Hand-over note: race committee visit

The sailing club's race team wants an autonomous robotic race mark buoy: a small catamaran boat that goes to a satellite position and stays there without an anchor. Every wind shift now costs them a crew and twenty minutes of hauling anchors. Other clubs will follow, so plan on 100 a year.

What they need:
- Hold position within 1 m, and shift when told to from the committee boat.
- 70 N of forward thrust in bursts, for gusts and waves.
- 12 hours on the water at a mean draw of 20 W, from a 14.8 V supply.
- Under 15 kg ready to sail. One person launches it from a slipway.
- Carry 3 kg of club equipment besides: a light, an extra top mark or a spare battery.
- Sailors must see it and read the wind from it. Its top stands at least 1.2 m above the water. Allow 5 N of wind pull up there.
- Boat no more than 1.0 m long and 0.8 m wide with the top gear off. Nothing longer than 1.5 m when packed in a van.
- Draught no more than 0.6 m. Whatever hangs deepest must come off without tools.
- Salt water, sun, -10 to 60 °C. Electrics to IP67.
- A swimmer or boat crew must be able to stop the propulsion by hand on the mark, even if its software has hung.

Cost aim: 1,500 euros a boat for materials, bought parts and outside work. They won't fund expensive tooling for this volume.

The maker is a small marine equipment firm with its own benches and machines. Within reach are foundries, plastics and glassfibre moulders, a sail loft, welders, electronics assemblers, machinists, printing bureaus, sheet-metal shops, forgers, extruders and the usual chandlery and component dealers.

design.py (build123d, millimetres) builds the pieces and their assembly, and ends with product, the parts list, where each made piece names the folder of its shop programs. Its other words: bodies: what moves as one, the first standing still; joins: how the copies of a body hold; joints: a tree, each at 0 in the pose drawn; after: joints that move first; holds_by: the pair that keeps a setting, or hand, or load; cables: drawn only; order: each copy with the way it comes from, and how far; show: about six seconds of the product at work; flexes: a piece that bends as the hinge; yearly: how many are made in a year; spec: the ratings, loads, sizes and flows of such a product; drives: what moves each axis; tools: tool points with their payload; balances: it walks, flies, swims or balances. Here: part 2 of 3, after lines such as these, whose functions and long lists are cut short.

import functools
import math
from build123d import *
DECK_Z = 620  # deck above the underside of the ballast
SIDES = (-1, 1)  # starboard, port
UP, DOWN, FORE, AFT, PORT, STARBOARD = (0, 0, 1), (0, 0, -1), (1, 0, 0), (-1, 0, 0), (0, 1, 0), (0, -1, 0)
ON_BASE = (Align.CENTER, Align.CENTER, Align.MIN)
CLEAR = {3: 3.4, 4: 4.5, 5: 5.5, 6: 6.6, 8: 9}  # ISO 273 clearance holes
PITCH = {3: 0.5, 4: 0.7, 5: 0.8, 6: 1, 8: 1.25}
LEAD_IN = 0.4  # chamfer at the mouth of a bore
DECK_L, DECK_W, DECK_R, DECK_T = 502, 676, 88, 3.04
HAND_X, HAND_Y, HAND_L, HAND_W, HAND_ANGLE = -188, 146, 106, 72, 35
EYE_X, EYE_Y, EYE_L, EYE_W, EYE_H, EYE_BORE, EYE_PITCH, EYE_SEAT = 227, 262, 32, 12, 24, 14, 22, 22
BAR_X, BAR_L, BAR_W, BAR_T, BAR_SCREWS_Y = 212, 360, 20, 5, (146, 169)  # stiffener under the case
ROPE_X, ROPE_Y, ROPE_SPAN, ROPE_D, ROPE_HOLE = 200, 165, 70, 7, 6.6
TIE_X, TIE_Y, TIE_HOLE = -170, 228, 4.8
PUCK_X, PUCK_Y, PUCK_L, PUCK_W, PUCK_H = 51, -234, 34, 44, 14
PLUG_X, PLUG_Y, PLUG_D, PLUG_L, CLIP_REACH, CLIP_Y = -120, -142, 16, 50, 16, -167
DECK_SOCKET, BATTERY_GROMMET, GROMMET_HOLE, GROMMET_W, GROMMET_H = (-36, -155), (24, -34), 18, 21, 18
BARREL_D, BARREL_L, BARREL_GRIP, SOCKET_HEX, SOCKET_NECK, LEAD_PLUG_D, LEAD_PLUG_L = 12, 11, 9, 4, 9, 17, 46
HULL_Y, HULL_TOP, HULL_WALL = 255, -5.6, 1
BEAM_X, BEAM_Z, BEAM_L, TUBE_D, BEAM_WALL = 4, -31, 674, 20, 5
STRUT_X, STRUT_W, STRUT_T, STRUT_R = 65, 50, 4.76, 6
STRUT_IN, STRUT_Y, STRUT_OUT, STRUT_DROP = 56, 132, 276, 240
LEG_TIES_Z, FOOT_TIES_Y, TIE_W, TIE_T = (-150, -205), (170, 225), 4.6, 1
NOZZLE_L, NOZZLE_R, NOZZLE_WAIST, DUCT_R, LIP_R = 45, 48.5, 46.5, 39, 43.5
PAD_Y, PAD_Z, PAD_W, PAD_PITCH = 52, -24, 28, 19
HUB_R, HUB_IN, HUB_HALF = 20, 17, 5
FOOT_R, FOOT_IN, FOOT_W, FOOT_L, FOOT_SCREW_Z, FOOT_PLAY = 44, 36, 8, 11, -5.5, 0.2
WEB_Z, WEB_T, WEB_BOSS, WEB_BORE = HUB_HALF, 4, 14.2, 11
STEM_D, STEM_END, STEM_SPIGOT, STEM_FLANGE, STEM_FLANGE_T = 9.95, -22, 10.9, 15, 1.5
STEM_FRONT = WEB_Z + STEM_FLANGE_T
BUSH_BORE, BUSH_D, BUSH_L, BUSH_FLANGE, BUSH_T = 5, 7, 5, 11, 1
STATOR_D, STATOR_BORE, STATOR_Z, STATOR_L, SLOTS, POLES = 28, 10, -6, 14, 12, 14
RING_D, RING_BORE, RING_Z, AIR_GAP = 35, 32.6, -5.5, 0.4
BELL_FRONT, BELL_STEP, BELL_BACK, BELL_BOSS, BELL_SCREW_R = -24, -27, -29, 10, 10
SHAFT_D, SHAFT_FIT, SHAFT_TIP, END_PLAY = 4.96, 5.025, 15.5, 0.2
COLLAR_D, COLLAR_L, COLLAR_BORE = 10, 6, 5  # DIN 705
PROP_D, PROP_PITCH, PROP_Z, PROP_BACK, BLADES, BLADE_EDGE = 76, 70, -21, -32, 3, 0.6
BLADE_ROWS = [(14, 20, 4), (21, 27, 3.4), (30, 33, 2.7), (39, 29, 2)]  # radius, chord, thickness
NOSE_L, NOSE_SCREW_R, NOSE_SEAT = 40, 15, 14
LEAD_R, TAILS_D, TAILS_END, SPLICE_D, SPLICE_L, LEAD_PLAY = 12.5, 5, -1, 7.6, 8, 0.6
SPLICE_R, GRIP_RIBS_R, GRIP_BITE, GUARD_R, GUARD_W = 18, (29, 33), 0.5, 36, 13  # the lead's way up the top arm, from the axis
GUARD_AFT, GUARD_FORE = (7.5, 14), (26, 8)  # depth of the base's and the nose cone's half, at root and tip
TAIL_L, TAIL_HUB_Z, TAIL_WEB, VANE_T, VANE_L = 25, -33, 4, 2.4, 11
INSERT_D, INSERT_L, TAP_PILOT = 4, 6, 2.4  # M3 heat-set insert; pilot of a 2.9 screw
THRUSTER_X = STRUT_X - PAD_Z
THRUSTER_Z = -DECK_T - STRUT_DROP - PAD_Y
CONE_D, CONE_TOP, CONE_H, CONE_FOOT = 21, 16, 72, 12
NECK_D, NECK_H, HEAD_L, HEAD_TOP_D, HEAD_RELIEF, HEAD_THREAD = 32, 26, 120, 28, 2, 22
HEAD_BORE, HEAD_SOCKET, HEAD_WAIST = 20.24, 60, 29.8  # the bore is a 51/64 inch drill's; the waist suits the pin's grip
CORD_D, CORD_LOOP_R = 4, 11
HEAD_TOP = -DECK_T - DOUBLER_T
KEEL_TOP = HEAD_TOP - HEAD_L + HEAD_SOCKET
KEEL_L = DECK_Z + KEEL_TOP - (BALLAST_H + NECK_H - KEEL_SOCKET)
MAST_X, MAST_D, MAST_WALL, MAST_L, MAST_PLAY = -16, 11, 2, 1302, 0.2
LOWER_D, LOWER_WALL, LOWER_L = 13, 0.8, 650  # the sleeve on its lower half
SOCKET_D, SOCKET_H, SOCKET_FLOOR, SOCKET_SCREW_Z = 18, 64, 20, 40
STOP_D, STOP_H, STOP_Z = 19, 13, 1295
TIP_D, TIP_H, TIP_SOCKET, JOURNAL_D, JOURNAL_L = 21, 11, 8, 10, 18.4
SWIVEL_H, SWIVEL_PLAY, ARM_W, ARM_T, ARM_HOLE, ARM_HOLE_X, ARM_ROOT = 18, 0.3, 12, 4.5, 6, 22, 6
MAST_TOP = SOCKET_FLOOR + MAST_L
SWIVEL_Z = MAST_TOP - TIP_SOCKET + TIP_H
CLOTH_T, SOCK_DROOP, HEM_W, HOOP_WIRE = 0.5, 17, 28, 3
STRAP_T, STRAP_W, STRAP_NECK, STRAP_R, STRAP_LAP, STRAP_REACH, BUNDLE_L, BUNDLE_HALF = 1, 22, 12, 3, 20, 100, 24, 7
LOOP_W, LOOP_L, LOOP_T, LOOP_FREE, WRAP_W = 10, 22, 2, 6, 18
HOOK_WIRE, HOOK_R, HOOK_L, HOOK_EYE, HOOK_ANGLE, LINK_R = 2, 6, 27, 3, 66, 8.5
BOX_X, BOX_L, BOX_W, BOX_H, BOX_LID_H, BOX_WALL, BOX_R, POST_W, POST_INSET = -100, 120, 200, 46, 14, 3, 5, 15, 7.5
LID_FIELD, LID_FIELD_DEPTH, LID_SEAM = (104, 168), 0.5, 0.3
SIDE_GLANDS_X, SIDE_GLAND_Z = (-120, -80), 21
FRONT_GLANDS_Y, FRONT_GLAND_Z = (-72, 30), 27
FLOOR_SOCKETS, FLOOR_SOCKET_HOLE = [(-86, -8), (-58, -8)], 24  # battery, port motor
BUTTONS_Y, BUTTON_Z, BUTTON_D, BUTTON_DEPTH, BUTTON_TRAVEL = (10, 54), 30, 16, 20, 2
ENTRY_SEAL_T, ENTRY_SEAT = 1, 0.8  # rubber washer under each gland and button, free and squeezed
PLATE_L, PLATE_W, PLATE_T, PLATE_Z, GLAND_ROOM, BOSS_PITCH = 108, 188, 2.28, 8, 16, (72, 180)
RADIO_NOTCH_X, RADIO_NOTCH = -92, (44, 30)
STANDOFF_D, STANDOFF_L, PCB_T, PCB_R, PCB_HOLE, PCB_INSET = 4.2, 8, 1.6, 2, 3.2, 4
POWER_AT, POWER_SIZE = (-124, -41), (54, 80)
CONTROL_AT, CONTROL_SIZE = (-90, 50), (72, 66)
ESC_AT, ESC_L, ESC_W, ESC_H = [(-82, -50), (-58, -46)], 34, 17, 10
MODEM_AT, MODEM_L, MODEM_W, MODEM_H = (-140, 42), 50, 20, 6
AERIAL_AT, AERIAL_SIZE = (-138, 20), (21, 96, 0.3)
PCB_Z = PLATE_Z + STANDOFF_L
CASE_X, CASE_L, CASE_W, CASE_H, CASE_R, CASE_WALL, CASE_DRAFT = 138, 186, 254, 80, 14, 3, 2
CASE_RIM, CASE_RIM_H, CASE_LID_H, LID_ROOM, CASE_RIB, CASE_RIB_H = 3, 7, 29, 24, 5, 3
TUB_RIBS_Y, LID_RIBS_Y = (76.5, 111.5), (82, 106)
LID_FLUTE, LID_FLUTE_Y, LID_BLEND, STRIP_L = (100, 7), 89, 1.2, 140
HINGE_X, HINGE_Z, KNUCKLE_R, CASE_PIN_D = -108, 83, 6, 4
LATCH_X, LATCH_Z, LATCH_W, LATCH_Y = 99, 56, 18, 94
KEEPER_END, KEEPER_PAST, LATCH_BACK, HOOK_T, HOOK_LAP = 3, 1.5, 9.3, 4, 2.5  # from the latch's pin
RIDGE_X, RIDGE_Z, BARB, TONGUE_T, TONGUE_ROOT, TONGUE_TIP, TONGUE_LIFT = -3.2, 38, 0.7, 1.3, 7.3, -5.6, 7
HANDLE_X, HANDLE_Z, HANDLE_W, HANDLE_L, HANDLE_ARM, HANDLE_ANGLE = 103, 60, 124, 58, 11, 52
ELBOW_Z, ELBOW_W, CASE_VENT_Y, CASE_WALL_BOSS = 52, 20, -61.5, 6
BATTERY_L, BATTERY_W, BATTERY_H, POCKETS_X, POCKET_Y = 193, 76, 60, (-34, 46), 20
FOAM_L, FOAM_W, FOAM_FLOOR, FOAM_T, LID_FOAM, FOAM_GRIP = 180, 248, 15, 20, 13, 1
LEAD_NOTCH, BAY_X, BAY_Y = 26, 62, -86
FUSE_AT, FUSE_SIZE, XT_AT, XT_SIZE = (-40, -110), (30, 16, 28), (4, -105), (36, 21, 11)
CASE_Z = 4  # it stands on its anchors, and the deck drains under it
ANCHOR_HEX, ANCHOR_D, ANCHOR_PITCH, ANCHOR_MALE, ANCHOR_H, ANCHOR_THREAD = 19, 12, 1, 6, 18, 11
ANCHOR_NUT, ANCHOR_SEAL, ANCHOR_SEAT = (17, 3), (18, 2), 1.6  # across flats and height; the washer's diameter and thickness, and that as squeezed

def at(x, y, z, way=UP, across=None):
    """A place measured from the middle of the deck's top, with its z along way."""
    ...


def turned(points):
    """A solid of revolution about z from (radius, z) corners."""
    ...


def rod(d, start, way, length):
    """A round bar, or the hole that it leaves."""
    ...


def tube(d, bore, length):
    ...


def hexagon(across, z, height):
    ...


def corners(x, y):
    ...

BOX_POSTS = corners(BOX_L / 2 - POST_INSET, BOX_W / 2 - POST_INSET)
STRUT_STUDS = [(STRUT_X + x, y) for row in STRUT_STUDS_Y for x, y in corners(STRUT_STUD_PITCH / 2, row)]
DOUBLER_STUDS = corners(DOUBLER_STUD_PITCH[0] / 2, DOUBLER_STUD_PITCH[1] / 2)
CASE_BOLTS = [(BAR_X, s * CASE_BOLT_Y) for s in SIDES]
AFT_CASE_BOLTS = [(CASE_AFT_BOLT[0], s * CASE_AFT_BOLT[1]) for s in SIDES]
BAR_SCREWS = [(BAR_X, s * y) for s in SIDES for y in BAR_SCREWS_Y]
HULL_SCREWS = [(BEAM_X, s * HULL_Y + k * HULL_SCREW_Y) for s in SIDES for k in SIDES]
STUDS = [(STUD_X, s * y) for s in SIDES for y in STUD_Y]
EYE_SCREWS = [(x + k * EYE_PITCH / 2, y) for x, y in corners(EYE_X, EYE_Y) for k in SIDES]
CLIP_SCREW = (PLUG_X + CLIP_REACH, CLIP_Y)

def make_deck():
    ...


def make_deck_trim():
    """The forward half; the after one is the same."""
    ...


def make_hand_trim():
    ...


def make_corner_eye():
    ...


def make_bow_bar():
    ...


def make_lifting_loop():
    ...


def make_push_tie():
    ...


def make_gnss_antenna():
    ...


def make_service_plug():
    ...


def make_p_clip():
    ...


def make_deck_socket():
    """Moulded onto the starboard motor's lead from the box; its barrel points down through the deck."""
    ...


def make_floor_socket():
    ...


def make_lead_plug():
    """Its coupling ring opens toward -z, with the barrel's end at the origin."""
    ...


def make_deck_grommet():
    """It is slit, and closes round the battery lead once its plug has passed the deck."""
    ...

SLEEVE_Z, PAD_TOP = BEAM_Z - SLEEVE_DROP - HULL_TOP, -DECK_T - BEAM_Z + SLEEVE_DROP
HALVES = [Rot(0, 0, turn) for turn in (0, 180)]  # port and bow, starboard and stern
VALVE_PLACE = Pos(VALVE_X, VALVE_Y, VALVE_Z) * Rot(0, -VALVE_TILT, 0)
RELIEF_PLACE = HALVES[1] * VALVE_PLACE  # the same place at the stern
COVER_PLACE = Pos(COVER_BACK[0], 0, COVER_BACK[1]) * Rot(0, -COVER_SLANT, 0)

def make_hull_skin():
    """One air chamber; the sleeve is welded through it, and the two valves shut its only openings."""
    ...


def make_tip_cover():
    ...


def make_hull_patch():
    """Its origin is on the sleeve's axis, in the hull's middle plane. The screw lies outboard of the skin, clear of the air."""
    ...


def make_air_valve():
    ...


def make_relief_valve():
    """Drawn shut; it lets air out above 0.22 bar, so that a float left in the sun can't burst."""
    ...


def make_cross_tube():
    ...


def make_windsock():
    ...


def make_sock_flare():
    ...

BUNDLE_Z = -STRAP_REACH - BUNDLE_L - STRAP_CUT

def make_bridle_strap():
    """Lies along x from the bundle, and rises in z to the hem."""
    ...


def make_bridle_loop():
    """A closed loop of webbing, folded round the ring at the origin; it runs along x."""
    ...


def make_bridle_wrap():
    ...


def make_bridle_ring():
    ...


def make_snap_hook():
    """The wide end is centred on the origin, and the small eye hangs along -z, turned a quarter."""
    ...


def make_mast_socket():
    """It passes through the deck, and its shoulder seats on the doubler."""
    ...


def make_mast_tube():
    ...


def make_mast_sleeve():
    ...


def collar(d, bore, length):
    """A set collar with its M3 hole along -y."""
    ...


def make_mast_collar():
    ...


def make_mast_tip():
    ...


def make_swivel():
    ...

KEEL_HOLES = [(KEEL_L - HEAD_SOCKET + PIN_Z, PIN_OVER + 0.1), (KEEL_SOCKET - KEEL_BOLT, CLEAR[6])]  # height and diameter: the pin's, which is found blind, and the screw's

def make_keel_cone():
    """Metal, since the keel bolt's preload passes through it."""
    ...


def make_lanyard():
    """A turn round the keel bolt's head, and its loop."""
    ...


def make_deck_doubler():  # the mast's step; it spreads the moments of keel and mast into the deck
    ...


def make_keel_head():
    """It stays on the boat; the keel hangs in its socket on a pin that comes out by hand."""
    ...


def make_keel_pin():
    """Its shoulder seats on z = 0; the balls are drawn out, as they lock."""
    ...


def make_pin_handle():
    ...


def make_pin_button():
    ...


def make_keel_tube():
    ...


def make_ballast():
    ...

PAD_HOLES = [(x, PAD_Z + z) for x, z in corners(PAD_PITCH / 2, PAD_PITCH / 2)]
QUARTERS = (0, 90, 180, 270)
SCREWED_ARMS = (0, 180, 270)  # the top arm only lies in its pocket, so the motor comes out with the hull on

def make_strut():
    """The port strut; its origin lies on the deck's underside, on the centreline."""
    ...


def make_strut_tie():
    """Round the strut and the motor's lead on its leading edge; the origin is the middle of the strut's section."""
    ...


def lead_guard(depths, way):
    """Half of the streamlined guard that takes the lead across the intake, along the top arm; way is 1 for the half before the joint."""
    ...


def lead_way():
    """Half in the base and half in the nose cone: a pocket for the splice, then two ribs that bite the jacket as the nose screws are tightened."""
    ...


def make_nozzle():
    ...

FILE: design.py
def make_motor_base():
    with BuildPart() as base:
        with BuildSketch(Plane.YZ.offset(HUB_IN + 1)):  # one streamlined arm
            Ellipse(2.2, HUB_HALF - 0.2)
        with BuildSketch(Plane.YZ.offset(FOOT_IN + 1)):
            with Locations((0, FOOT_SCREW_Z)):
                Ellipse(2.2, HUB_HALF - 0.5)
        loft()
        with Locations((FOOT_IN, 0, -FOOT_L)):
            Box(FOOT_R - FOOT_IN, FOOT_W, FOOT_L - 0.5, align=(Align.MIN, Align.CENTER, Align.MIN))
        arm = base.part
        with PolarLocations(0, 3, 90, 270):
            add(arm)
        add(lead_guard(GUARD_AFT, -1) - rod(2 * HUB_IN + 2, (0, 0, HUB_HALF), DOWN, NOZZLE_L))
        add(turned([(0, WEB_Z), (HUB_R, HUB_HALF), (HUB_R, -HUB_HALF), (HUB_IN, -HUB_HALF), (HUB_IN, WEB_Z - WEB_T),
                    (WEB_BOSS / 2, WEB_Z - WEB_T), (WEB_BOSS / 2, STATOR_Z + 0.3), (0, STATOR_Z + 0.3)]))
        add([Rot(0, 0, turn) * rod(INSERT_D, (FOOT_R, 0, FOOT_SCREW_Z), AFT, INSERT_L + 0.6) for turn in SCREWED_ARMS], mode=Mode.SUBTRACT)
        for x in (-NOSE_SCREW_R, NOSE_SCREW_R):  # bosses for the nose cone
            add(rod(7.5, (x, 0, -3), UP, HUB_HALF + 3))
            add(rod(INSERT_D, (x, 0, -3), UP, HUB_HALF + 3), mode=Mode.SUBTRACT)
        add(rod(WEB_BORE, (0, 0, STATOR_Z), UP, WEB_Z - STATOR_Z), mode=Mode.SUBTRACT)
        with BuildSketch(Plane.XY.offset(WEB_Z - WEB_T)):  # lead and splice are threaded through the web, and laid over onto the arm
            with Locations((0, (LEAD_R + HUB_IN) / 2 - 2)):
                RectangleRounded(SPLICE_D + LEAD_PLAY + 0.4, HUB_IN - LEAD_R + 4.6, 2)
        extrude(amount=WEB_T, mode=Mode.SUBTRACT)
        add(lead_way(), mode=Mode.SUBTRACT)
    return base.part


def make_bearing_tube():
    """Centres the stator on both bushes. Its flange and the stator trap it in the base."""
    r, spigot, flange, bore = STEM_D / 2, STEM_SPIGOT / 2, STEM_FLANGE / 2, BUSH_D / 2
    return turned([(bore, STEM_END + LEAD_IN), (bore + LEAD_IN, STEM_END), (r - 0.3, STEM_END), (r, STEM_END + 0.3), (r, STATOR_Z), (spigot, STATOR_Z), (spigot, WEB_Z),
                   (flange, WEB_Z), (flange, STEM_FRONT), (bore + LEAD_IN, STEM_FRONT), (bore, STEM_FRONT - LEAD_IN)])


def make_nose_cone():
    top = HUB_HALF + NOSE_L
    with BuildPart() as nose:
        with BuildSketch(Plane.XZ):
            with BuildLine():
                Polyline((0, top), (0, HUB_HALF), (HUB_R, HUB_HALF), (HUB_R, HUB_HALF + 12))
                TangentArc((HUB_R, HUB_HALF + 12), (2, top - 1), tangent=(0, 1))
                RadiusArc((2, top - 1), (0, top), -3)
            make_face()
        revolve(axis=Axis.Z)
        add(lead_guard(GUARD_FORE, 1))
        hollow = turned([(0, HUB_HALF), (HUB_IN, HUB_HALF), (HUB_IN, HUB_HALF + 11), (0, top - 12)])
        add(hollow - [rod(9.4, (k * NOSE_SCREW_R, 0, HUB_HALF), UP, NOSE_L) for k in SIDES], mode=Mode.SUBTRACT)
        with BuildSketch(Plane.XY.offset(HUB_HALF + NOSE_SEAT)):  # a scallop for each screw's head
            for k in SIDES:
                SlotCenterPoint((k * HUB_R, 0), (k * NOSE_SCREW_R, 0), 6.2)
        extrude(amount=NOSE_L, mode=Mode.SUBTRACT)
        add([rod(CLEAR[3], (k * NOSE_SCREW_R, 0, HUB_HALF), UP, NOSE_SEAT) for k in SIDES], mode=Mode.SUBTRACT)
        add(lead_way(), mode=Mode.SUBTRACT)
    return nose.part


def make_tail_cone():
    """Stands on z = 0 and points up."""
    with BuildPart() as tail:
        with BuildSketch(Plane.XZ):
            with BuildLine():
                Polyline((0, TAIL_L), (0, 0), (HUB_R, 0))
                RadiusArc((HUB_R, 0), (2, TAIL_L - 1), -42)
                RadiusArc((2, TAIL_L - 1), (0, TAIL_L), -3)
            make_face()
        revolve(axis=Axis.Z)
        for x in (-BELL_SCREW_R, BELL_SCREW_R):
            add(rod(TAP_PILOT, (x, 0, 0), UP, 11), mode=Mode.SUBTRACT)
    return tail.part


@functools.cache
def make_right_propeller():
    with BuildPart() as propeller:
        for r, chord, thick in BLADE_ROWS:
            with BuildSketch(Plane((r, 0, PROP_Z), x_dir=(0, 2 * math.pi * r, PROP_PITCH), z_dir=FORE)):
                with BuildLine():  # the same both ways, for thrust ahead and astern
                    ThreePointArc((-chord / 2, BLADE_EDGE / 2), (0, thick / 2), (chord / 2, BLADE_EDGE / 2))
                    Line((chord / 2, BLADE_EDGE / 2), (chord / 2, -BLADE_EDGE / 2))
                    ThreePointArc((chord / 2, -BLADE_EDGE / 2), (0, -thick / 2), (-chord / 2, -BLADE_EDGE / 2))
                    Line((-chord / 2, -BLADE_EDGE / 2), (-chord / 2, BLADE_EDGE / 2))
                make_face()
        loft()
        add(rod(PROP_D, (0, 0, 0), DOWN, NOZZLE_L), mode=Mode.INTERSECT)
        blade = propeller.part
        with PolarLocations(0, BLADES - 1, 360 / BLADES, 360 - 360 / BLADES):
            add(blade)
        add(rod(2 * HUB_R, (0, 0, PROP_BACK), UP, RING_Z - 0.5 - PROP_BACK))
        add(rod(RING_D + 0.4, (0, 0, BELL_BACK), UP, NOZZLE_L), mode=Mode.SUBTRACT)
        for x in (-BELL_SCREW_R, BELL_SCREW_R):
            add(rod(CLEAR[3], (x, 0, PROP_BACK), UP, BELL_BACK - PROP_BACK), mode=Mode.SUBTRACT)
    return propeller.part


def make_left_propeller():
    with BuildPart() as propeller:
        add(make_right_propeller().mirror(Plane.XZ))
    return propeller.part


BELL_THRUST = STEM_END - BUSH_T - END_PLAY / 2


def make_rotor_bell():
    spigot = RING_BORE / 2 - 0.03
    with BuildPart() as bell:
        add(turned([(BUSH_BORE / 2, BELL_BACK + LEAD_IN), (BUSH_BORE / 2 + LEAD_IN, BELL_BACK), (RING_D / 2 - 0.3, BELL_BACK), (RING_D / 2, BELL_BACK + 0.3), (RING_D / 2, BELL_STEP), (spigot, BELL_STEP), (spigot, BELL_FRONT - 0.4),
                    (spigot - 0.4, BELL_FRONT), (BELL_BOSS / 2, BELL_FRONT), (BELL_BOSS / 2, BELL_THRUST), (BUSH_BORE / 2, BELL_THRUST)]))
        for x in (-BELL_SCREW_R, BELL_SCREW_R):  # tapped M3
            add(rod(3, (x, 0, BELL_BACK), UP, BELL_FRONT - BELL_BACK), mode=Mode.SUBTRACT)
    return bell.part


def make_rotor_shaft():
    r, fit = SHAFT_D / 2, SHAFT_FIT / 2
    return turned([(0, BELL_BACK), (fit - 0.3, BELL_BACK), (fit, BELL_BACK + 0.3), (fit, BELL_THRUST - 0.5), (r, BELL_THRUST - 0.2), (r, SHAFT_TIP - 0.4), (r - 0.4, SHAFT_TIP), (0, SHAFT_TIP)])


def make_shaft_collar():
    return collar(COLLAR_D, COLLAR_BORE, COLLAR_L)


def make_stator():
    with BuildPart() as stator:
        with BuildSketch(Plane.XY.offset(STATOR_Z)):  # laminations
            Circle(STATOR_D / 2)
            with PolarLocations(STATOR_D / 2, SLOTS, 180 / SLOTS):
                Rectangle(3, 1.4, mode=Mode.SUBTRACT)
            Circle(STATOR_BORE / 2, mode=Mode.SUBTRACT)
        extrude(amount=-STATOR_L)
        with BuildSketch(Plane.XY.offset(STATOR_Z + 2.5)):  # windings
            with PolarLocations(10, SLOTS):
                RectangleRounded(5.4, 3.6, 1.2)
        extrude(amount=-STATOR_L - 5)
        add(rod(TAILS_D, (0, LEAD_R, TAILS_END), DOWN, TAILS_END - STATOR_Z - 2))  # the three winding tails leave the coat here
    return stator.part


def make_lead_splice():
    """Potted round the joints of the winding tails and the lead, and onto the end of its jacket."""
    with BuildPart() as splice:
        Cylinder(SPLICE_D / 2, SPLICE_L, align=ON_BASE)
        chamfer(splice.edges().filter_by(GeomType.CIRCLE), 0.5)
    return splice.part


def make_magnet_ring():
    with BuildPart() as ring:
        with BuildSketch(Plane.XY.offset(STATOR_Z)):
            Circle(RING_BORE / 2 + 0.1)
            Circle(STATOR_D / 2 + AIR_GAP, mode=Mode.SUBTRACT)
            with PolarLocations(RING_BORE / 2 - 1, POLES):
                Rectangle(4, 1.2, mode=Mode.SUBTRACT)
        extrude(amount=-STATOR_L)
        add(Pos(0, 0, BELL_STEP) * tube(RING_D, RING_BORE, RING_Z - BELL_STEP))
    return ring.part


def make_flanged_bush():
    end = BUSH_T - BUSH_L
    return turned([(BUSH_BORE / 2 + 0.02, end), (BUSH_D / 2 - 0.3, end), (BUSH_D / 2, end + 0.5), (BUSH_D / 2, 0), (BUSH_FLANGE / 2, 0), (BUSH_FLANGE / 2, BUSH_T), (BUSH_BORE / 2 + 0.02, BUSH_T)])


# ---------------------------------------------------------------- control box

PLATE_SCREWS = [(BOX_X + x, y) for x, y in corners(BOSS_PITCH[0] / 2, BOSS_PITCH[1] / 2)]


def in_box(x, y):
    return x - BOX_X, y


def box_room(grow=0):
    """The room inside the walls and the corner posts."""
    with BuildSketch() as room:
        Rectangle(BOX_L - 2 * (BOX_WALL - grow), BOX_W - 2 * (BOX_WALL - grow))
        with Locations(*corners(BOX_L / 2, BOX_W / 2)):
            RectangleRounded(2 * (POST_W - grow), 2 * (POST_W - grow), BOX_R - grow, mode=Mode.SUBTRACT)
    return room.sketch


def box_ring(width):
    """The seal's way along the middle of the wall; it passes inside the lid's screws."""
    return box_room((BOX_WALL + width) / 2) - box_room((BOX_WALL - width) / 2)


def box_shell(height):
    """A tray with its corner posts, open at the top."""
    with BuildPart() as shell:
        with BuildSketch():
            RectangleRounded(BOX_L, BOX_W, BOX_R)
        extrude(amount=height)
        fillet(shell.faces().sort_by(Axis.Z)[0].edges(), 1.5)
        extrude(Plane.XY.offset(BOX_WALL) * box_room(), height, mode=Mode.SUBTRACT)
    return shell.part


def make_control_box():
    with BuildPart() as box:
        add(box_shell(BOX_H))
        for x, y in BOX_POSTS:  # a brass M4 insert in each end of a post, drawn as a tapped hole
            add([rod(4, (x, y, 0), UP, 12), rod(4, (x, y, BOX_H), DOWN, 12)], mode=Mode.SUBTRACT)
        for place in PLATE_SCREWS:  # a brass M3 insert in each floor boss, drawn as a tapped hole
            add(rod(8, (*in_box(*place), BOX_WALL), UP, PLATE_Z - BOX_WALL))
            add(rod(3, (*in_box(*place), PLATE_Z), DOWN, 6), mode=Mode.SUBTRACT)
        add([rod(12.2, (x - BOX_X, -BOX_W / 2, SIDE_GLAND_Z), PORT, BOX_WALL) for x in SIDE_GLANDS_X], mode=Mode.SUBTRACT)
        add([rod(16.2, (BOX_L / 2, y, FRONT_GLAND_Z), AFT, BOX_WALL) for y in FRONT_GLANDS_Y], mode=Mode.SUBTRACT)
        add([rod(BUTTON_D + 0.2, (-BOX_L / 2, y, BUTTON_Z), FORE, BOX_WALL) for y in BUTTONS_Y], mode=Mode.SUBTRACT)
        add([rod(16.2, (*in_box(*place), 0), UP, BOX_WALL) for place in FLOOR_SOCKETS], mode=Mode.SUBTRACT)
    return box.part


def make_box_lid():
    """Lies on its back, with the gasket's groove up."""
    with BuildPart() as lid:
        add(box_shell(BOX_LID_H))
        chamfer(lid.faces().sort_by(Axis.Z)[-1].outer_wire().edges(), LID_SEAM)  # the seam with the base
        with BuildSketch():  # sunk field in its top
            RectangleRounded(*LID_FIELD, 2)
        extrude(amount=LID_FIELD_DEPTH, mode=Mode.SUBTRACT)
        extrude(Plane.XY.offset(BOX_LID_H) * box_ring(1.8), -1.2, mode=Mode.SUBTRACT)
        for x, y in BOX_POSTS:
            add([rod(CLEAR[4], (x, y, 0), UP, BOX_LID_H), rod(8, (x, y, 0), UP, 3)], mode=Mode.SUBTRACT)
    return lid.part


def make_box_gasket():
    with BuildPart() as gasket:
        extrude(box_ring(1.2), 1.5)
    return gasket.part


def gland(thread, across, height, bore):
    """A cable gland on z = 0, with its entry thread down."""
    r = across / 2
    with BuildPart() as body:
        add(turned([(0, -8), (thread / 2, -8), (thread / 2, 0), (r, 0), (r, 1), (r - 1.3, 1), (r - 1.3, 6), (r - 0.2, 6), (r - 0.2, height - 5), (r - 1.2, height - 2), (r - 3, height), (0, height)]))
        add([hexagon(across, 1, 4), hexagon(across, 6, 8)])
        add(rod(bore, (0, 0, -8), UP, height + 8), mode=Mode.SUBTRACT)
    return body.part


def make_gland_m12():
    return gland(12, 15, 21, 7)


def make_gland_m16():
    return gland(16, 19, 22, 3.1)


def make_vent_plug():
    with BuildPart() as vent:
        add(gland(16, 19, 22, 4.5))
        add(rod(5, (0, 0, 16), UP, 6))
    return vent.part


def entry_seal(thread):
    return tube(thread + 4, thread, ENTRY_SEAL_T)


def plain_nut(d, across, height):
    with BuildPart() as nut:
        add(hexagon(across, 0, height))
        Hole(d / 2)
    return nut.part


def make_push_button():
    r = BUTTON_D / 2
    with BuildPart() as button:
        add(turned([(0, -BUTTON_DEPTH), (r - 1, -BUTTON_DEPTH), (r - 1, -11), (r, -11), (r, 0), (r + 2, 0), (r + 2, 2), (r - 0.5, 4), (r - 2, 4), (r - 2, 1 - BUTTON_TRAVEL), (0, 1 - BUTTON_TRAVEL)]))
        with Locations(*[(x, 0, -BUTTON_DEPTH - 4) for x in (-3, 3)]):  # solder tabs
            Box(0.6, 2.8, 4, align=ON_BASE)
    return button.part


def make_button_cap():
    with BuildPart() as cap:
        add(rod(BUTTON_D - 4.1, (0, 0, 1), UP, 7))
        fillet(cap.faces().sort_by(Axis.Z)[-1].edges(), 3.5)
    return cap.part


def board_holes(size):
    return corners(size[0] / 2 - PCB_INSET, size[1] / 2 - PCB_INSET)


STANDOFFS = [(cx + x, cy + y) for (cx, cy), size in ((POWER_AT, POWER_SIZE), (CONTROL_AT, CONTROL_SIZE)) for x, y in board_holes(size)]


def make_heat_spreader():
    with BuildPart() as plate:
        with BuildSketch():
            RectangleRounded(PLATE_L, PLATE_W, 3)
            for d, places in ((CLEAR[3], PLATE_SCREWS), (STANDOFF_D, STANDOFFS)):
                with Locations(*[in_box(*p) for p in places]):
                    Circle(d / 2, mode=Mode.SUBTRACT)
            with Locations(in_box(FLOOR_SOCKETS[0][0] + PLATE_L / 2, FLOOR_SOCKETS[0][1])):  # clears the floor sockets' leads
                SlotCenterToCenter(PLATE_L, GLAND_ROOM, mode=Mode.SUBTRACT)
            with Locations(in_box(RADIO_NOTCH_X, PLATE_W / 2)):  # no metal under the processor's antenna
                RectangleRounded(RADIO_NOTCH[0], 2 * RADIO_NOTCH[1], 3, mode=Mode.SUBTRACT)
            with Locations(*corners(BOX_L / 2, BOX_W / 2)):  # clears the posts
                RectangleRounded(2 * (POST_W + 1), 2 * (POST_W + 1), 3, mode=Mode.SUBTRACT)
        extrude(amount=PLATE_T)
    return plate.part


def bare_board(size):
    with BuildPart() as board:
        with BuildSketch():
            RectangleRounded(*size, PCB_R)
            with Locations(*board_holes(size)):
                Circle(PCB_HOLE / 2, mode=Mode.SUBTRACT)
        extrude(amount=PCB_T)
    return board.part


def make_power_board():
    return bare_board(POWER_SIZE)


def make_controller_board():
    return bare_board(CONTROL_SIZE)


def make_speed_controller():
    with BuildPart() as esc:
        Box(ESC_W, ESC_L, 6, align=ON_BASE)
        fillet(esc.edges().filter_by(Axis.Y), 1.5)
        add(rod(8, (-7, ESC_L / 2 - 5, ESC_H - 1), FORE, 14))  # input capacitor
    return esc.part


def make_modem():
    with BuildPart() as modem:
        Box(MODEM_W, MODEM_L, 2.6, align=ON_BASE)
        Box(MODEM_W - 3, 20, MODEM_H - 1, align=ON_BASE)
        with Locations((0, -MODEM_L / 2 + 3, 0)):
            Box(12, 5, MODEM_H, align=ON_BASE)
    return modem.part


def make_modem_antenna():
    with BuildPart() as antenna:
        Box(*AERIAL_SIZE, align=ON_BASE)
    return antenna.part


# ---------------------------------------------------------------- battery case

CASE_SCREWS = [(x - CASE_X, y) for x, y in AFT_CASE_BOLTS + CASE_BOLTS]
LID_TOP = CASE_H + CASE_LID_H
ELBOW_X = -CASE_L / 2 - 1

# The lid's keeper, from the latch's pin: a shelf that bears past centre, so that the gasket's push closes the hook, and a ridge for the barb
HOOK_Z, LID_FACE = CASE_H + CASE_RIM_H - LATCH_Z, CASE_L / 2 - 1.5 - LATCH_X
KEEPER = [(LID_FACE, HOOK_Z - 5), (KEEPER_END, HOOK_Z - 5), (KEEPER_END, HOOK_Z - 1), (KEEPER_PAST, HOOK_Z), (LID_FACE + 0.5, HOOK_Z), (LID_FACE + 0.5, HOOK_Z + HOOK_T + 0.5),
          (RIDGE_X + 1.4, HOOK_Z + HOOK_T + 0.5), (RIDGE_X + 1.4, RIDGE_Z - 0.6), (RIDGE_X + 0.6, RIDGE_Z), (RIDGE_X, RIDGE_Z), (RIDGE_X, RIDGE_Z - 1), (LID_FACE, RIDGE_Z - 1)]
TONGUE_Z = RIDGE_Z + 0.2


def case_block(grow, z, height, taper=0):
    with BuildPart() as block:
        with BuildSketch(Plane.XY.offset(z)):
            RectangleRounded(CASE_L + 2 * grow, CASE_W + 2 * grow, CASE_R + grow)
        extrude(amount=height, taper=taper)
    return block.part


def rib(points, y, thick=CASE_RIB, rounds=0):
    """A web along the case's length at y, from (x, z) corners."""
    with BuildPart() as web:
        with BuildSketch(Plane.XZ.offset(-y)) as outline:
            Polygon(*points, align=None)
            if rounds:
                fillet(outline.vertices(), rounds)
        extrude(amount=thick / 2, both=True)
    return web.part


def make_case_tub():
    half = CASE_L / 2
    with BuildPart() as tub:
        add(case_block(0, CASE_H, -CASE_H, CASE_DRAFT))
        fillet(tub.faces().sort_by(Axis.Z)[0].edges(), 4)
        add([case_block(CASE_RIM, CASE_H - CASE_RIM_H, CASE_RIM_H), case_block(1, CASE_H - CASE_RIM_H - 5, 5)])
        for y in [s * y for s in SIDES for y in TUB_RIBS_Y]:  # hinge ribs aft, guard ribs forward
            add(rib([(8 - half, 0.5), (8 - half, CASE_H - 1), (HINGE_X - 5, CASE_H - 1), (HINGE_X - 4, 12), (HINGE_X + 3, 0.5)], y, rounds=1))
            add(rod(2 * KNUCKLE_R, (HINGE_X, y - CASE_RIB / 2, HINGE_Z), PORT, CASE_RIB))
        for y in [s * y for s in SIDES for y in LID_RIBS_Y]:
            add(rib([(half - 8, 12), (half + 2, 12), (half + 12, 24), (half + 16, CASE_H - 0.5), (half - 8, CASE_H - 0.5)], y, rounds=1))
        for side in SIDES:
            add(rib([(half - 8, HANDLE_Z - 18), (HANDLE_X + 5, HANDLE_Z - 5), (HANDLE_X + 5, HANDLE_Z + 5), (half - 8, HANDLE_Z + 5)], side * (HANDLE_W / 2 + 0.3 + CASE_RIB / 2), rounds=2))
        add(case_block(-CASE_WALL, CASE_H, CASE_WALL - CASE_H, CASE_DRAFT), mode=Mode.SUBTRACT)
        for y, d in ((BATTERY_GROMMET[1], 16), (CASE_VENT_Y, 12)):  # flat seats of the gland and the vent
            add(rod(d + 9, (ELBOW_X, y, ELBOW_Z), FORE, CASE_WALL_BOSS))
            add(rod(d + 0.2, (ELBOW_X, y, ELBOW_Z), FORE, 10), mode=Mode.SUBTRACT)
        for x, z in ((HINGE_X, HINGE_Z), (LATCH_X, LATCH_Z), (HANDLE_X, HANDLE_Z)):
            reach = HANDLE_W / 2 + 6 if x == HANDLE_X else CASE_W / 2
            add([rod(CASE_PIN_D, (x, s * (reach - (15 if x == HANDLE_X else 56)), z), (0, s, 0), 15 if x == HANDLE_X else 56) for s in SIDES], mode=Mode.SUBTRACT)
        add([rod(ANCHOR_D + 0.2, (x, y, 0), UP, CASE_WALL) for x, y in CASE_SCREWS], mode=Mode.SUBTRACT)
    return tub.part

def make_case_lid():
    half, crest = CASE_L / 2, LID_TOP + CASE_RIB_H
    with BuildPart() as field:  # raised, with a bay at each end
        with BuildSketch(Plane.XY.offset(LID_TOP - 1)):
            Rectangle(CASE_L - 24, 2 * LID_RIBS_Y[0])
            with Locations((-half, 0), (half, 0)):
                RectangleRounded(94, 148, 8, mode=Mode.SUBTRACT)
        extrude(amount=CASE_RIB_H)
        fillet(field.faces().sort_by(Axis.Z)[-1].edges(), LID_BLEND)
    with BuildPart() as lid:
        add(case_block(0, CASE_H, CASE_LID_H, CASE_DRAFT))
        fillet(lid.faces().sort_by(Axis.Z)[-1].edges(), 10)
        add([case_block(CASE_RIM, CASE_H, CASE_RIM_H), field.part])
        with BuildSketch(Plane.XY.offset(LID_TOP - 1)):  # a raised band with a flute joins each pair of ribs
            with Locations(*[(0, side * LATCH_Y) for side in SIDES]):
                Rectangle(CASE_L - 40, LID_RIBS_Y[1] - LID_RIBS_Y[0])
            with Locations(*[(0, side * LID_FLUTE_Y) for side in SIDES]):
                SlotOverall(*LID_FLUTE, mode=Mode.SUBTRACT)
        extrude(amount=CASE_RIB_H + 1)
        for y in [s * y for s in SIDES for y in LID_RIBS_Y]:
            with BuildSketch(Plane.XZ.offset(-y)):
                with BuildLine():
                    Polyline((half + 16, CASE_H + 0.5), (HINGE_X, CASE_H + 0.5), (HINGE_X - 4, HINGE_Z + 2))
                    RadiusArc((HINGE_X - 4, HINGE_Z + 2), (12 - half, crest), 32)
                    Line((12 - half, crest), (half - 12, crest))
                    RadiusArc((half - 12, crest), (half + 16, CASE_H + 0.5), 32)
                make_face()
                with Locations((HINGE_X, HINGE_Z)):
                    Circle(KNUCKLE_R)
            extrude(amount=CASE_RIB / 2, both=True)
        with Locations((-half - CASE_RIM, 0, CASE_H + 1)):  # toothed strip along the hinge
            with GridLocations(1, 22, 1, 6):
                Box(10, 13, 9, align=ON_BASE)
            with Locations((-5, 0)):
                Box(3, STRIP_L, 9, align=ON_BASE)
        for side in SIDES:
            add(Pos(LATCH_X, 0, LATCH_Z) * rib(KEEPER, side * LATCH_Y, LID_RIBS_Y[1] - LID_RIBS_Y[0]))
        add(case_block(-CASE_WALL, CASE_H, LID_ROOM, CASE_DRAFT), mode=Mode.SUBTRACT)
        add(case_seal_ring(2.6, 1.6), mode=Mode.SUBTRACT)
        add(rod(CASE_PIN_D + 0.2, (HINGE_X, -CASE_W / 2, HINGE_Z), PORT, CASE_W), mode=Mode.SUBTRACT)
    return lid.part


def case_seal_ring(width, height):
    with BuildPart() as ring:
        add(case_block(width - 1.8, CASE_H, height))
        add(case_block(-1.8, CASE_H, height), mode=Mode.SUBTRACT)
    return ring.part


def make_case_gasket():
    return case_seal_ring(1.8, 2)


def make_case_latch():
    """Its origin is on its pin. The hook draws the lid down, and passes centre."""
    face, top = KEEPER_END + 0.2, TONGUE_Z + TONGUE_T
    hook = [(TONGUE_ROOT, HOOK_Z + HOOK_T), (-HOOK_LAP, HOOK_Z + HOOK_T), (-HOOK_LAP, HOOK_Z + 0.8), (-0.5, HOOK_Z), (face, HOOK_Z), (face, 14)]
    with BuildPart() as latch:
        add(rib([(-4, -4), (4, -4), (LATCH_BACK, 14), (LATCH_BACK, top), (TONGUE_ROOT, top), *hook, (-4, 4)], 0, LATCH_W))
        add(rod(CASE_PIN_D + 0.1, (0, -LATCH_W, 0), PORT, 2 * LATCH_W), mode=Mode.SUBTRACT)
    return latch.part


def make_latch_tongue():
    """The springy part of the latch: its barb snaps behind the lid's ridge, and lifts when the tab is pulled."""
    top, barb = TONGUE_Z + TONGUE_T, RIDGE_X - 0.2
    return rib([(TONGUE_ROOT, top), (TONGUE_TIP + 2, top), (TONGUE_TIP + 3, top + 7), (TONGUE_TIP + 1.4, top + 7), (TONGUE_TIP, top), (TONGUE_TIP, TONGUE_Z),
                (barb - 0.6, RIDGE_Z - BARB), (barb, RIDGE_Z - BARB), (barb, TONGUE_Z), (TONGUE_ROOT, TONGUE_Z)], 0, LATCH_W)


def make_case_anchor():
    """A blind bulkhead stud. Its own nut squeezes its seal, whatever the floor's thickness, so the case is tight before it goes on the deck.
    Its end stands proud of the nut and seats on the deck: the deck screw's preload goes through no plastic."""
    r, seat, core = ANCHOR_D / 2, CASE_Z + CASE_WALL + ANCHOR_SEAT, (5 - PITCH[5]) / 2
    with BuildPart() as anchor:
        add([turned([(0, 0), (r - 0.7, 0), (r, 0.7), (r, seat), (0, seat)]), hexagon(ANCHOR_HEX, seat, ANCHOR_H - seat)])
        add(turned([(0, 0), (2.5, 0), (2.5, ANCHOR_THREAD), (core, ANCHOR_THREAD), (core, ANCHOR_THREAD + 3.2), (0, ANCHOR_THREAD + 4)]), mode=Mode.SUBTRACT)  # tapped M5
    return anchor.part


def make_case_vent():
    with BuildPart() as vent:
        add([rod(12, (0, 0, 0), DOWN, 12), rod(16, (0, 0, 0), UP, 1), hexagon(15, 1, 3), turned([(0, 4), (7, 4), (7, 6), (5, 7.5), (0, 7.5)])])
        add(rod(6, (0, 0, 4), DOWN, 16), mode=Mode.SUBTRACT)
    return vent.part


def make_case_handle():
    """Lies along x from its pins."""
    with BuildPart() as handle:
        with BuildSketch() as outline:
            with Locations((HANDLE_L / 2 - 2, 0)):
                Rectangle(HANDLE_L + 4, HANDLE_W)
            fillet(outline.vertices().group_by(Axis.X)[-1], 14)
            RectangleRounded(2 * (HANDLE_L - 20), HANDLE_W - 2 * HANDLE_ARM, 7, mode=Mode.SUBTRACT)
        extrude(amount=4.5, both=True)
        fillet(handle.edges().filter_by(Axis.Y).group_by(Axis.X)[0], 3.9)
        with BuildSketch(Plane.XY.offset(4.5)):  # flutes of the grip
            with Locations((HANDLE_L - 6, 0), (HANDLE_L - 14, 0)):
                SlotOverall(HANDLE_W - 26, 4.5, rotation=90)
        extrude(amount=-6, mode=Mode.SUBTRACT)
        add(rod(CASE_PIN_D - 0.04, (0, -HANDLE_W, 0), PORT, 2 * HANDLE_W), mode=Mode.SUBTRACT)  # tight on its pins
    return handle.part


def headed_pin(length):
    r = CASE_PIN_D / 2
    return turned([(0, -length), (r - 0.4, -length), (r, 0.4 - length), (r, 0), (3.2, 0), (3, 1.2), (0, 1.6)])


def make_elbow_gland():
    """The entry thread points along +x from the origin; the cable leaves downward."""
    drop = CASE_X + ELBOW_X - ENTRY_SEAT - BATTERY_GROMMET[0]
    with BuildPart() as elbow:
        with Locations((-drop, 0, 0)):
            Box(ELBOW_W, ELBOW_W, ELBOW_W)
        fillet(elbow.edges(), 3)
        add([rod(ELBOW_W - 0.5, (0, 0, 0), AFT, drop), rod(16, (0, 0, 0), FORE, 12), rod(ELBOW_W - 1, (-drop, 0, 0), DOWN, 24)])
        add([rod(11, (12, 0, 0), AFT, drop + 12), rod(12, (-drop, 0, 6), DOWN, 30)], mode=Mode.SUBTRACT)
    return elbow.part


def foam_sheet(thickness, pockets=None, less=0):
    with BuildPart() as foam:
        with BuildSketch():
            RectangleRounded(FOAM_L - less, FOAM_W - less, CASE_R - CASE_WALL)
            if pockets:
                add(pockets, mode=Mode.SUBTRACT)
        extrude(amount=thickness)
    return foam.part


def make_foam_floor():
    with BuildSketch() as heads:
        for x, y in CASE_SCREWS:  # a notch for each anchor's head
            SlotCenterPoint((x + math.copysign(ANCHOR_HEX / 2, x), y), (x, y), ANCHOR_HEX + 4)
    return foam_sheet(FOAM_FLOOR, heads.sketch, 4)


def make_foam_cradle():
    with BuildSketch() as pockets:
        with Locations(*[(x, POCKET_Y) for x in POCKETS_X]):  # the after one is for a spare pack
            RectangleRounded(BATTERY_W - FOAM_GRIP, BATTERY_L - FOAM_GRIP, 3)
        with Locations((POCKETS_X[1], BAY_Y)):  # way for the pack's leads
            Rectangle(LEAD_NOTCH, LEAD_NOTCH)
        with Locations((BAY_X, BAY_Y), (POCKETS_X[0] - BATTERY_W / 2 + 2, BATTERY_GROMMET[1] + LEAD_NOTCH / 2 + 3)):  # bay for plug and fuse, and way to the gland
            Rectangle(FOAM_L, FOAM_W, align=Align.MAX)
    return foam_sheet(FOAM_T, pockets.sketch)


def make_lid_foam():
    return foam_sheet(LID_FOAM)


def rounded_block(size, r):
    with BuildPart() as block:
        Box(*size, align=ON_BASE)
        fillet(block.edges(), r)
    return block.part


def make_battery():
    return rounded_block((BATTERY_W, BATTERY_L, BATTERY_H), 4)


def make_fuse_holder():
    return rounded_block(FUSE_SIZE, 2)


def make_battery_plug():
    return rounded_block(XT_SIZE, 1.5)


# ---------------------------------------------------------------- fasteners
# Every screw that ends in tapped metal goes in with a light thread lock that spares plastics; every nut on a screw has a nylon insert

BUTTON_HEAD = {3: (5.7, 1.65, 2), 4: (7.6, 2.2, 2.5), 5: (9.5, 2.75, 3)}  # ISO 7380: head, height, key
CAP_HEAD = {3: (5.5, 3, 2.5), 4: (7, 4, 3), 6: (10, 6, 5), 8: (13, 8, 6)}  # ISO 4762
LOCK_NUT = {4: (7, 3.2, 5), 5: (8, 4.7, 6.2), 6: (10, 5.2, 7)}  # ISO 10511: spanner, hexagon, height
WASHER = {4: (4.3, 9, 0.8), 5: (5.3, 10, 1), 8: (8.4, 16, 1.6)}  # ISO 7089


def screw(d, length, head, height, key, crown):
    with BuildPart() as part:
        add(turned([(0, -length), (0.38 * d, -length), (d / 2, 0.12 * d - length), (d / 2, 0), (head / 2, 0), *crown, (0, height)]))
        add(hexagon(key, 0.45 * height, height), mode=Mode.SUBTRACT)
    return part.part


def button_screw(d, length):
    head, height, key = BUTTON_HEAD[d]
    return screw(d, length, head, height, key, [(head / 2, 0.15 * height), (0.42 * head, 0.55 * height), (0.27 * head, height)])


def cap_screw(d, length):
    head, height, key = CAP_HEAD[d]
    return screw(d, length, head, height, key, [(head / 2, 0.9 * height), (0.45 * head, height)])


def tapping_screw(length):
    with BuildPart() as part:
        add(turned([(0, -length), (0.3, -length), (1.45, 2.3 - length), (1.45, 0), (2.75, 0), (2.75, 1.4), (1.8, 2.4), (0, 2.4)]))
        with Locations((0, 0, 2.4)):
            Box(2.8, 0.6, 2.4, mode=Mode.SUBTRACT)
            Box(0.6, 2.8, 2.4, mode=Mode.SUBTRACT)
    return part.part


def set_screw(d, length):
    with BuildPart() as part:
        add(turned([(0, -length), (0.38 * d, -length), (d / 2, 0.12 * d - length), (d / 2, 0), (0, 0)]))
        add(hexagon(d / 2, -0.4 * length, length), mode=Mode.SUBTRACT)
    return part.part


def lock_nut(d):
    across, body, height = LOCK_NUT[d]
    with BuildPart() as nut:
        add([hexagon(across, 0, body), turned([(0, body), (0.47 * across, body), (0.4 * across, height), (0, height)])])
        Hole(d / 2)
    return nut.part


def clinch_stud(d, length):
    return turned([(0, 0), (d / 2, 0), (d / 2, length - 0.12 * d), (0.38 * d, length), (0, length)])


def washer(d):
    bore, outside, thick = WASHER[d]
    return tube(outside, bore, thick)


# ---------------------------------------------------------------- places

UNDER = -DECK_T
HULLS = [at(BEAM_X, side * HULL_Y, HULL_TOP) for side in SIDES]
FLANKS = [hull * half for hull in HULLS for half in HALVES]
THRUSTERS = [at(THRUSTER_X, side * HULL_Y, THRUSTER_Z, FORE) for side in SIDES]
STRUTS = [at(STRUT_X, 0, UNDER, UP, (side, 0, 0)) for side in SIDES]
BOX, CASE = at(BOX_X, 0, 0), at(CASE_X, 0, CASE_Z)
FOAM_TOP = CASE_WALL + 2 * FOAM_FLOOR
FLIP = Rot(180, 0, 0)
M12_GLANDS = [at(x, -BOX_W / 2, SIDE_GLAND_Z, STARBOARD) for x in SIDE_GLANDS_X]
FLOOR_PLACES = [at(x, y, 0, DOWN) for x, y in FLOOR_SOCKETS]
FLOOR_BARREL, DECK_BARREL = -ENTRY_SEAT - SOCKET_HEX - BARREL_L, -SOCKET_NECK - BARREL_L
M16_GLANDS = [at(BOX_X + BOX_L / 2, y, FRONT_GLAND_Z, FORE) for y in FRONT_GLANDS_Y]
BUTTONS = [at(BOX_X - BOX_L / 2, y, BUTTON_Z, AFT) for y in BUTTONS_Y]
ON_SEAL, BEHIND_WALL = Pos(0, 0, ENTRY_SEAT), Pos(0, 0, -BOX_WALL) * FLIP
ELBOW, CASE_VENT = at(CASE_X + ELBOW_X, BATTERY_GROMMET[1], CASE_Z + ELBOW_Z), at(CASE_X + ELBOW_X, CASE_VENT_Y, CASE_Z + ELBOW_Z, AFT)
ANCHORS = [at(x, y, 0) for x, y in AFT_CASE_BOLTS + CASE_BOLTS]
COLLAR_Z = STEM_FRONT + BUSH_T + END_PLAY / 2 + WASHER[5][2]
KEEL_PIN_Z, KEEL_SCREW_Z = [KEEL_TOP - KEEL_L + z for z, _ in KEEL_HOLES]
KEEL_PIN = at(BEAM_X + HEAD_WAIST / 2, 0, KEEL_PIN_Z, FORE)


LEG_Y, FOOT_Z = STRUT_Y + STRUT_T / 2, UNDER - STRUT_DROP + STRUT_T / 2  # the middle of the strut's sheet


def tie_places(side):
    """Down the strut's leg and out along its foot: y, z and the way that the lead runs there."""
    return [(side * LEG_Y, z, DOWN) for z in LEG_TIES_Z] + [(side * y, FOOT_Z, (0, side, 0)) for y in FOOT_TIES_Y]


def downwind(angle):
    return Vector(-math.cos(math.radians(angle)), 0, -math.sin(math.radians(angle)))


WIND = downwind(SOCK_DROOP)
HOOK_AT = Vector(MAST_X - ARM_HOLE_X - ARM_HOLE / 2, 0, SWIVEL_Z + ARM_T) + downwind(40) * (HOOK_R - HOOK_WIRE / 2 - 0.2)
RING_AT = HOOK_AT + downwind(HOOK_ANGLE) * (HOOK_L + HOOK_EYE - HOOK_WIRE - 0.05 + LINK_R)
LOOP_AT = RING_AT + WIND * (math.sqrt((LINK_R - HOOK_WIRE / 2) ** 2 - (LOOP_W / 2) ** 2) - 0.08 + BUNDLE_HALF - LOOP_T)
MOUTH_AT = LOOP_AT + WIND * (LOOP_FREE - BUNDLE_Z)
SOCK = at(*MOUTH_AT, tuple(WIND), PORT)

# Plugs on the boards, from each board's middle
POWER_PLUGS = {"battery": (14, 22), "starboard": (15.5, -21), "port": (15.5, -12), "link": (-7.75, 28)}
CONTROL_PLUGS = {"link": (-15.75, -27), "starboard": (2, -27), "port": (14, -27), "fix": (-30, -16), "modem": (-30, 1), "free": (-30, 18), "service": (30, 15), "antenna": (31.5, -4)}


def plug(board, name, dx=0, dy=0):
    (x, y), (u, v) = (POWER_AT, POWER_PLUGS[name]) if board == "power" else (CONTROL_AT, CONTROL_PLUGS[name])
    return x + u + dx, y + v + dy, PCB_Z + PCB_T


if __name__ == "__main__":
    screw_m3x6, nut_m16, nut_m5, washer_m5 = button_screw(3, 6), plain_nut(16, 22, 5), lock_nut(5), washer(5)
    screw_m4x12, screw_m5x16, set_m3, nut_m12 = button_screw(4, 12), button_screw(5, 16), set_screw(3, 3), plain_nut(12, 18, 5)
    insert = turned([(1.5, 0), (INSERT_D / 2, 0), (INSERT_D / 2, -INSERT_L), (1.5, -INSERT_L)])
    skin = make_hull_skin()
    assembly = Compound(children=[
        at(0, 0, UNDER) * make_deck(),  # Deck-1
        *[at(0, 0, UNDER) * Rot(0, 0, turn) * make_deck_trim() for turn in (0, 180)],  # Deck trim
        *[at(HAND_X, s * HAND_Y, UNDER) * Rot(0, 0, s * HAND_ANGLE) * make_hand_trim() for s in SIDES],  # Hand hole trim
        *[at(x, y, 0) * make_corner_eye() for x, y in corners(EYE_X, EYE_Y)],  # Corner eye
        *[at(x, y, EYE_SEAT) * button_screw(3, 25) for x, y in EYE_SCREWS],  # Eye screw
        *[at(x, y, UNDER, DOWN) * screw_m5x16 for x, y in STUDS],  # Tie-down screw
        *[at(x, y, 0) * nut_m5 for x, y in STUDS],  # Tie-down nut
        at(BAR_X, 0, UNDER - BAR_T) * make_bow_bar(),  # Bow bar-1
        *[at(x, y, 0) * screw_m5x16 for x, y in BAR_SCREWS],  # Bar screw
        *[at(x, y, UNDER - BAR_T, DOWN) * nut_m5 for x, y in BAR_SCREWS],  # Bar nut
        *[at(ROPE_X, s * ROPE_Y, 0) * make_lifting_loop() for s in SIDES],  # Lifting loop
        *[at(TIE_X, s * TIE_Y, 0) * Rot(0, 0, 65 + s * 35) * make_push_tie() for s in SIDES],  # Push tie
        at(PUCK_X, PUCK_Y, 0) * make_gnss_antenna(),  # GNSS antenna-1
        at(PLUG_X, PLUG_Y, PLUG_D / 2 + 1, STARBOARD) * make_service_plug(),  # Service plug-1
        at(PLUG_X, CLIP_Y, 0) * make_p_clip(),  # P-clip-1
        at(*CLIP_SCREW, 2) * screw_m4x12,  # Clip screw-1
        at(*CLIP_SCREW, UNDER, DOWN) * lock_nut(4),  # Clip nut-1
        at(*BATTERY_GROMMET, 0) * make_deck_grommet(),  # Deck grommet-1
        at(*DECK_SOCKET, 0) * make_deck_socket(),  # Deck socket-1
        at(*DECK_SOCKET, UNDER, DOWN) * plain_nut(16, 19, 3),  # Socket nut-1
        *[place * BEHIND_WALL * plain_nut(16, 19, 3) for place in FLOOR_PLACES],  # Socket nut
        FLOOR_PLACES[0] * ON_SEAL * make_floor_socket(),  # Battery socket-1
        FLOOR_PLACES[1] * ON_SEAL * make_floor_socket(),  # Motor socket-1
        at(*FLOOR_SOCKETS[0], FLOOR_BARREL, DOWN) * make_lead_plug(),  # Battery lead plug-1
        *[at(*place, z, DOWN) * make_lead_plug() for place, z in ((DECK_SOCKET, DECK_BARREL), (FLOOR_SOCKETS[1], FLOOR_BARREL))],  # Motor lead plug

        at(BEAM_X, 0, BEAM_Z, PORT, AFT) * make_cross_tube(),  # Cross tube-1
        *[hull * skin for hull in HULLS],  # Hull skin
        *[flank * COVER_PLACE * make_tip_cover() for flank in FLANKS],  # Tip cover
        *[flank * Pos(0, 0, SLEEVE_Z) * make_hull_patch() for flank in FLANKS],  # Hull patch
        *[hull * VALVE_PLACE * make_air_valve() for hull in HULLS],  # Air valve
        *[hull * RELIEF_PLACE * make_relief_valve() for hull in HULLS],  # Relief valve
        *[at(x, y, 0) * button_screw(5, 30) for x, y in HULL_SCREWS],  # Hull screw

        *[strut * make_strut() for strut in STRUTS],  # Strut
        *[at(STRUT_X, y, z, way, FORE) * make_strut_tie() for side in SIDES for y, z, way in tie_places(side)],  # Strut tie
        *[at(x, y, 0, DOWN) * clinch_stud(5, 16) for x, y in STRUT_STUDS],  # Strut stud
        *[at(x, y, UNDER - STRUT_T, DOWN) * nut_m5 for x, y in STRUT_STUDS],  # Strut nut
        *[t * make_nozzle() for t in THRUSTERS],  # Nozzle
        *[t * Pos(x, PAD_Y, z) * Rot(-90, 0, 0) * insert for t in THRUSTERS for x, z in PAD_HOLES],  # Pad insert
        *[t * Pos(x, PAD_Y + STRUT_T, z) * Rot(-90, 0, 0) * button_screw(3, 10) for t in THRUSTERS for x, z in PAD_HOLES],  # Pad screw
        *[t * Pos(0, 0, -NOZZLE_L) * FLIP * make_tail_cone() for t in THRUSTERS],  # Tail cone
        *[t * Pos(k * BELL_SCREW_R, 0, TAIL_WEB - NOZZLE_L) * tapping_screw(13) for t in THRUSTERS for k in SIDES],  # Tail screw
        *[t * make_motor_base() for t in THRUSTERS],  # Motor base
        *[t * Rot(0, 0, turn) * Pos(FOOT_R, 0, FOOT_SCREW_Z) * Rot(0, 90, 0) * insert for t in THRUSTERS for turn in SCREWED_ARMS],  # Arm insert
        *[t * Rot(0, 0, turn) * Pos(NOZZLE_R - 1.5, 0, FOOT_SCREW_Z) * Rot(0, 90, 0) * button_screw(3, 8) for t in THRUSTERS for turn in SCREWED_ARMS],  # Arm screw
        *[t * make_bearing_tube() for t in THRUSTERS],  # Bearing tube
        *[t * end * make_flanged_bush() for t in THRUSTERS for end in (Pos(0, 0, STEM_FRONT), Pos(0, 0, STEM_END) * FLIP)],  # Shaft bush
        *[t * make_stator() for t in THRUSTERS],  # Motor stator
        *[t * Pos(0, SPLICE_R, HUB_HALF) * Rot(-90, 0, 0) * make_lead_splice() for t in THRUSTERS],  # Motor splice
        *[t * make_magnet_ring() for t in THRUSTERS],  # Motor rotor
        *[t * make_rotor_bell() for t in THRUSTERS],  # Rotor bell
        *[t * make_rotor_shaft() for t in THRUSTERS],  # Rotor shaft
        *[t * Pos(0, 0, COLLAR_Z - WASHER[5][2]) * washer_m5 for t in THRUSTERS],  # Thrust washer
        *[t * Pos(0, 0, COLLAR_Z) * make_shaft_collar() for t in THRUSTERS],  # Shaft collar
        *[t * Pos(0, -SHAFT_D / 2 - 4, COLLAR_Z + COLLAR_L / 2) * Rot(90, 0, 0) * set_screw(3, 4) for t in THRUSTERS],  # Collar screw
        THRUSTERS[0] * make_right_propeller(),  # Right propeller-1
        THRUSTERS[1] * make_left_propeller(),  # Left propeller-1
        *[t * Pos(k * BELL_SCREW_R, 0, PROP_BACK) * FLIP * button_screw(3, 8) for t in THRUSTERS for k in SIDES],  # Propeller screw
        *[t * Pos(k * NOSE_SCREW_R, 0, HUB_HALF) * insert for t in THRUSTERS for k in SIDES],  # Nose insert
        *[t * make_nose_cone() for t in THRUSTERS],  # Nose cone
        *[t * Pos(k * NOSE_SCREW_R, 0, HUB_HALF + NOSE_SEAT) * cap_screw(3, 20) for t in THRUSTERS for k in SIDES],  # Nose screw

        at(BEAM_X, 0, 0) * make_keel_cone(),  # Keel cone-1
        at(BEAM_X, 0, CONE_H) * washer(8),  # Keel washer-1
        at(BEAM_X, 0, CONE_H + WASHER[8][2]) * cap_screw(8, 130),  # Keel bolt-1
        at(BEAM_X, 0, CONE_H + WASHER[8][2] + CORD_D / 2) * make_lanyard(),  # Lanyard-1
        at(0, 0, HEAD_TOP) * make_deck_doubler(),  # Deck doubler-1
        *[at(x, y, 0, DOWN) * clinch_stud(5, 25) for x, y in DOUBLER_STUDS],  # Doubler stud
        *[at(x, y, HEAD_TOP, DOWN) * nut_m5 for x, y in DOUBLER_STUDS],  # Doubler nut
        at(BEAM_X, 0, HEAD_TOP) * make_keel_head(),  # Keel head-1
        at(BEAM_X, 0, KEEL_TOP - KEEL_L, UP, PORT) * make_keel_tube(),  # Keel tube-1
        at(BEAM_X, 0, -DECK_Z, UP, PORT) * make_ballast(),  # Keel ballast-1
        at(BEAM_X + NECK_D / 2, 0, KEEL_SCREW_Z, FORE) * cap_screw(6, 40),  # Keel tube screw-1
        at(BEAM_X - NECK_D / 2, 0, KEEL_SCREW_Z, AFT) * lock_nut(6),  # Keel nut-1
        KEEL_PIN * make_keel_pin(),  # Keel pin-1
        KEEL_PIN * make_pin_handle(),  # Keel pin handle-1
        KEEL_PIN * make_pin_button(),  # Keel pin button-1

        at(MAST_X, 0, 0) * make_mast_socket(),  # Mast socket-1
        at(MAST_X, 0, SOCKET_FLOOR) * make_mast_tube(),  # Mast tube-1
        at(MAST_X, 0, SOCKET_FLOOR) * make_mast_sleeve(),  # Mast sleeve-1
        at(MAST_X, 0, STOP_Z) * make_mast_collar(),  # Mast collar-1
        at(MAST_X, 0, MAST_TOP - TIP_SOCKET) * make_mast_tip(),  # Mast tip-1
        *[at(MAST_X, s * (d / 2 + 3), z, (0, s, 0)) * set_m3 for s, d, z in ((-1, LOWER_D, SOCKET_SCREW_Z), (-1, MAST_D, STOP_Z + STOP_H / 2), (1, MAST_D, MAST_TOP - TIP_SOCKET / 2))],  # Mast set screw
        at(MAST_X, 0, SWIVEL_Z) * make_swivel(),  # Swivel-1
        at(MAST_X, 0, SWIVEL_Z + JOURNAL_L) * tube(12, 4.3, 1),  # Swivel washer-1
        at(MAST_X, 0, SWIVEL_Z + JOURNAL_L + 1) * screw_m4x12,  # Swivel screw-1
        at(*HOOK_AT, tuple(-downwind(HOOK_ANGLE)), tuple(downwind(HOOK_ANGLE + 90))) * make_snap_hook(),  # Snap hook-1
        at(*RING_AT, PORT) * make_bridle_ring(),  # Bridle ring-1
        at(*LOOP_AT, tuple(downwind(SOCK_DROOP - 90)), tuple(WIND)) * make_bridle_loop(),  # Bridle loop-1
        *[SOCK * Rot(0, 0, turn) * Pos(-BUNDLE_HALF, 0, BUNDLE_Z) * Rot(0, -90, 0) * make_bridle_strap() for turn in QUARTERS],  # Bridle strap
        SOCK * Pos(0, 0, BUNDLE_Z + 3) * make_bridle_wrap(),  # Bridle wrap-1
        SOCK * make_windsock(),  # Windsock-1
        SOCK * make_sock_flare(),  # Windsock flare-1
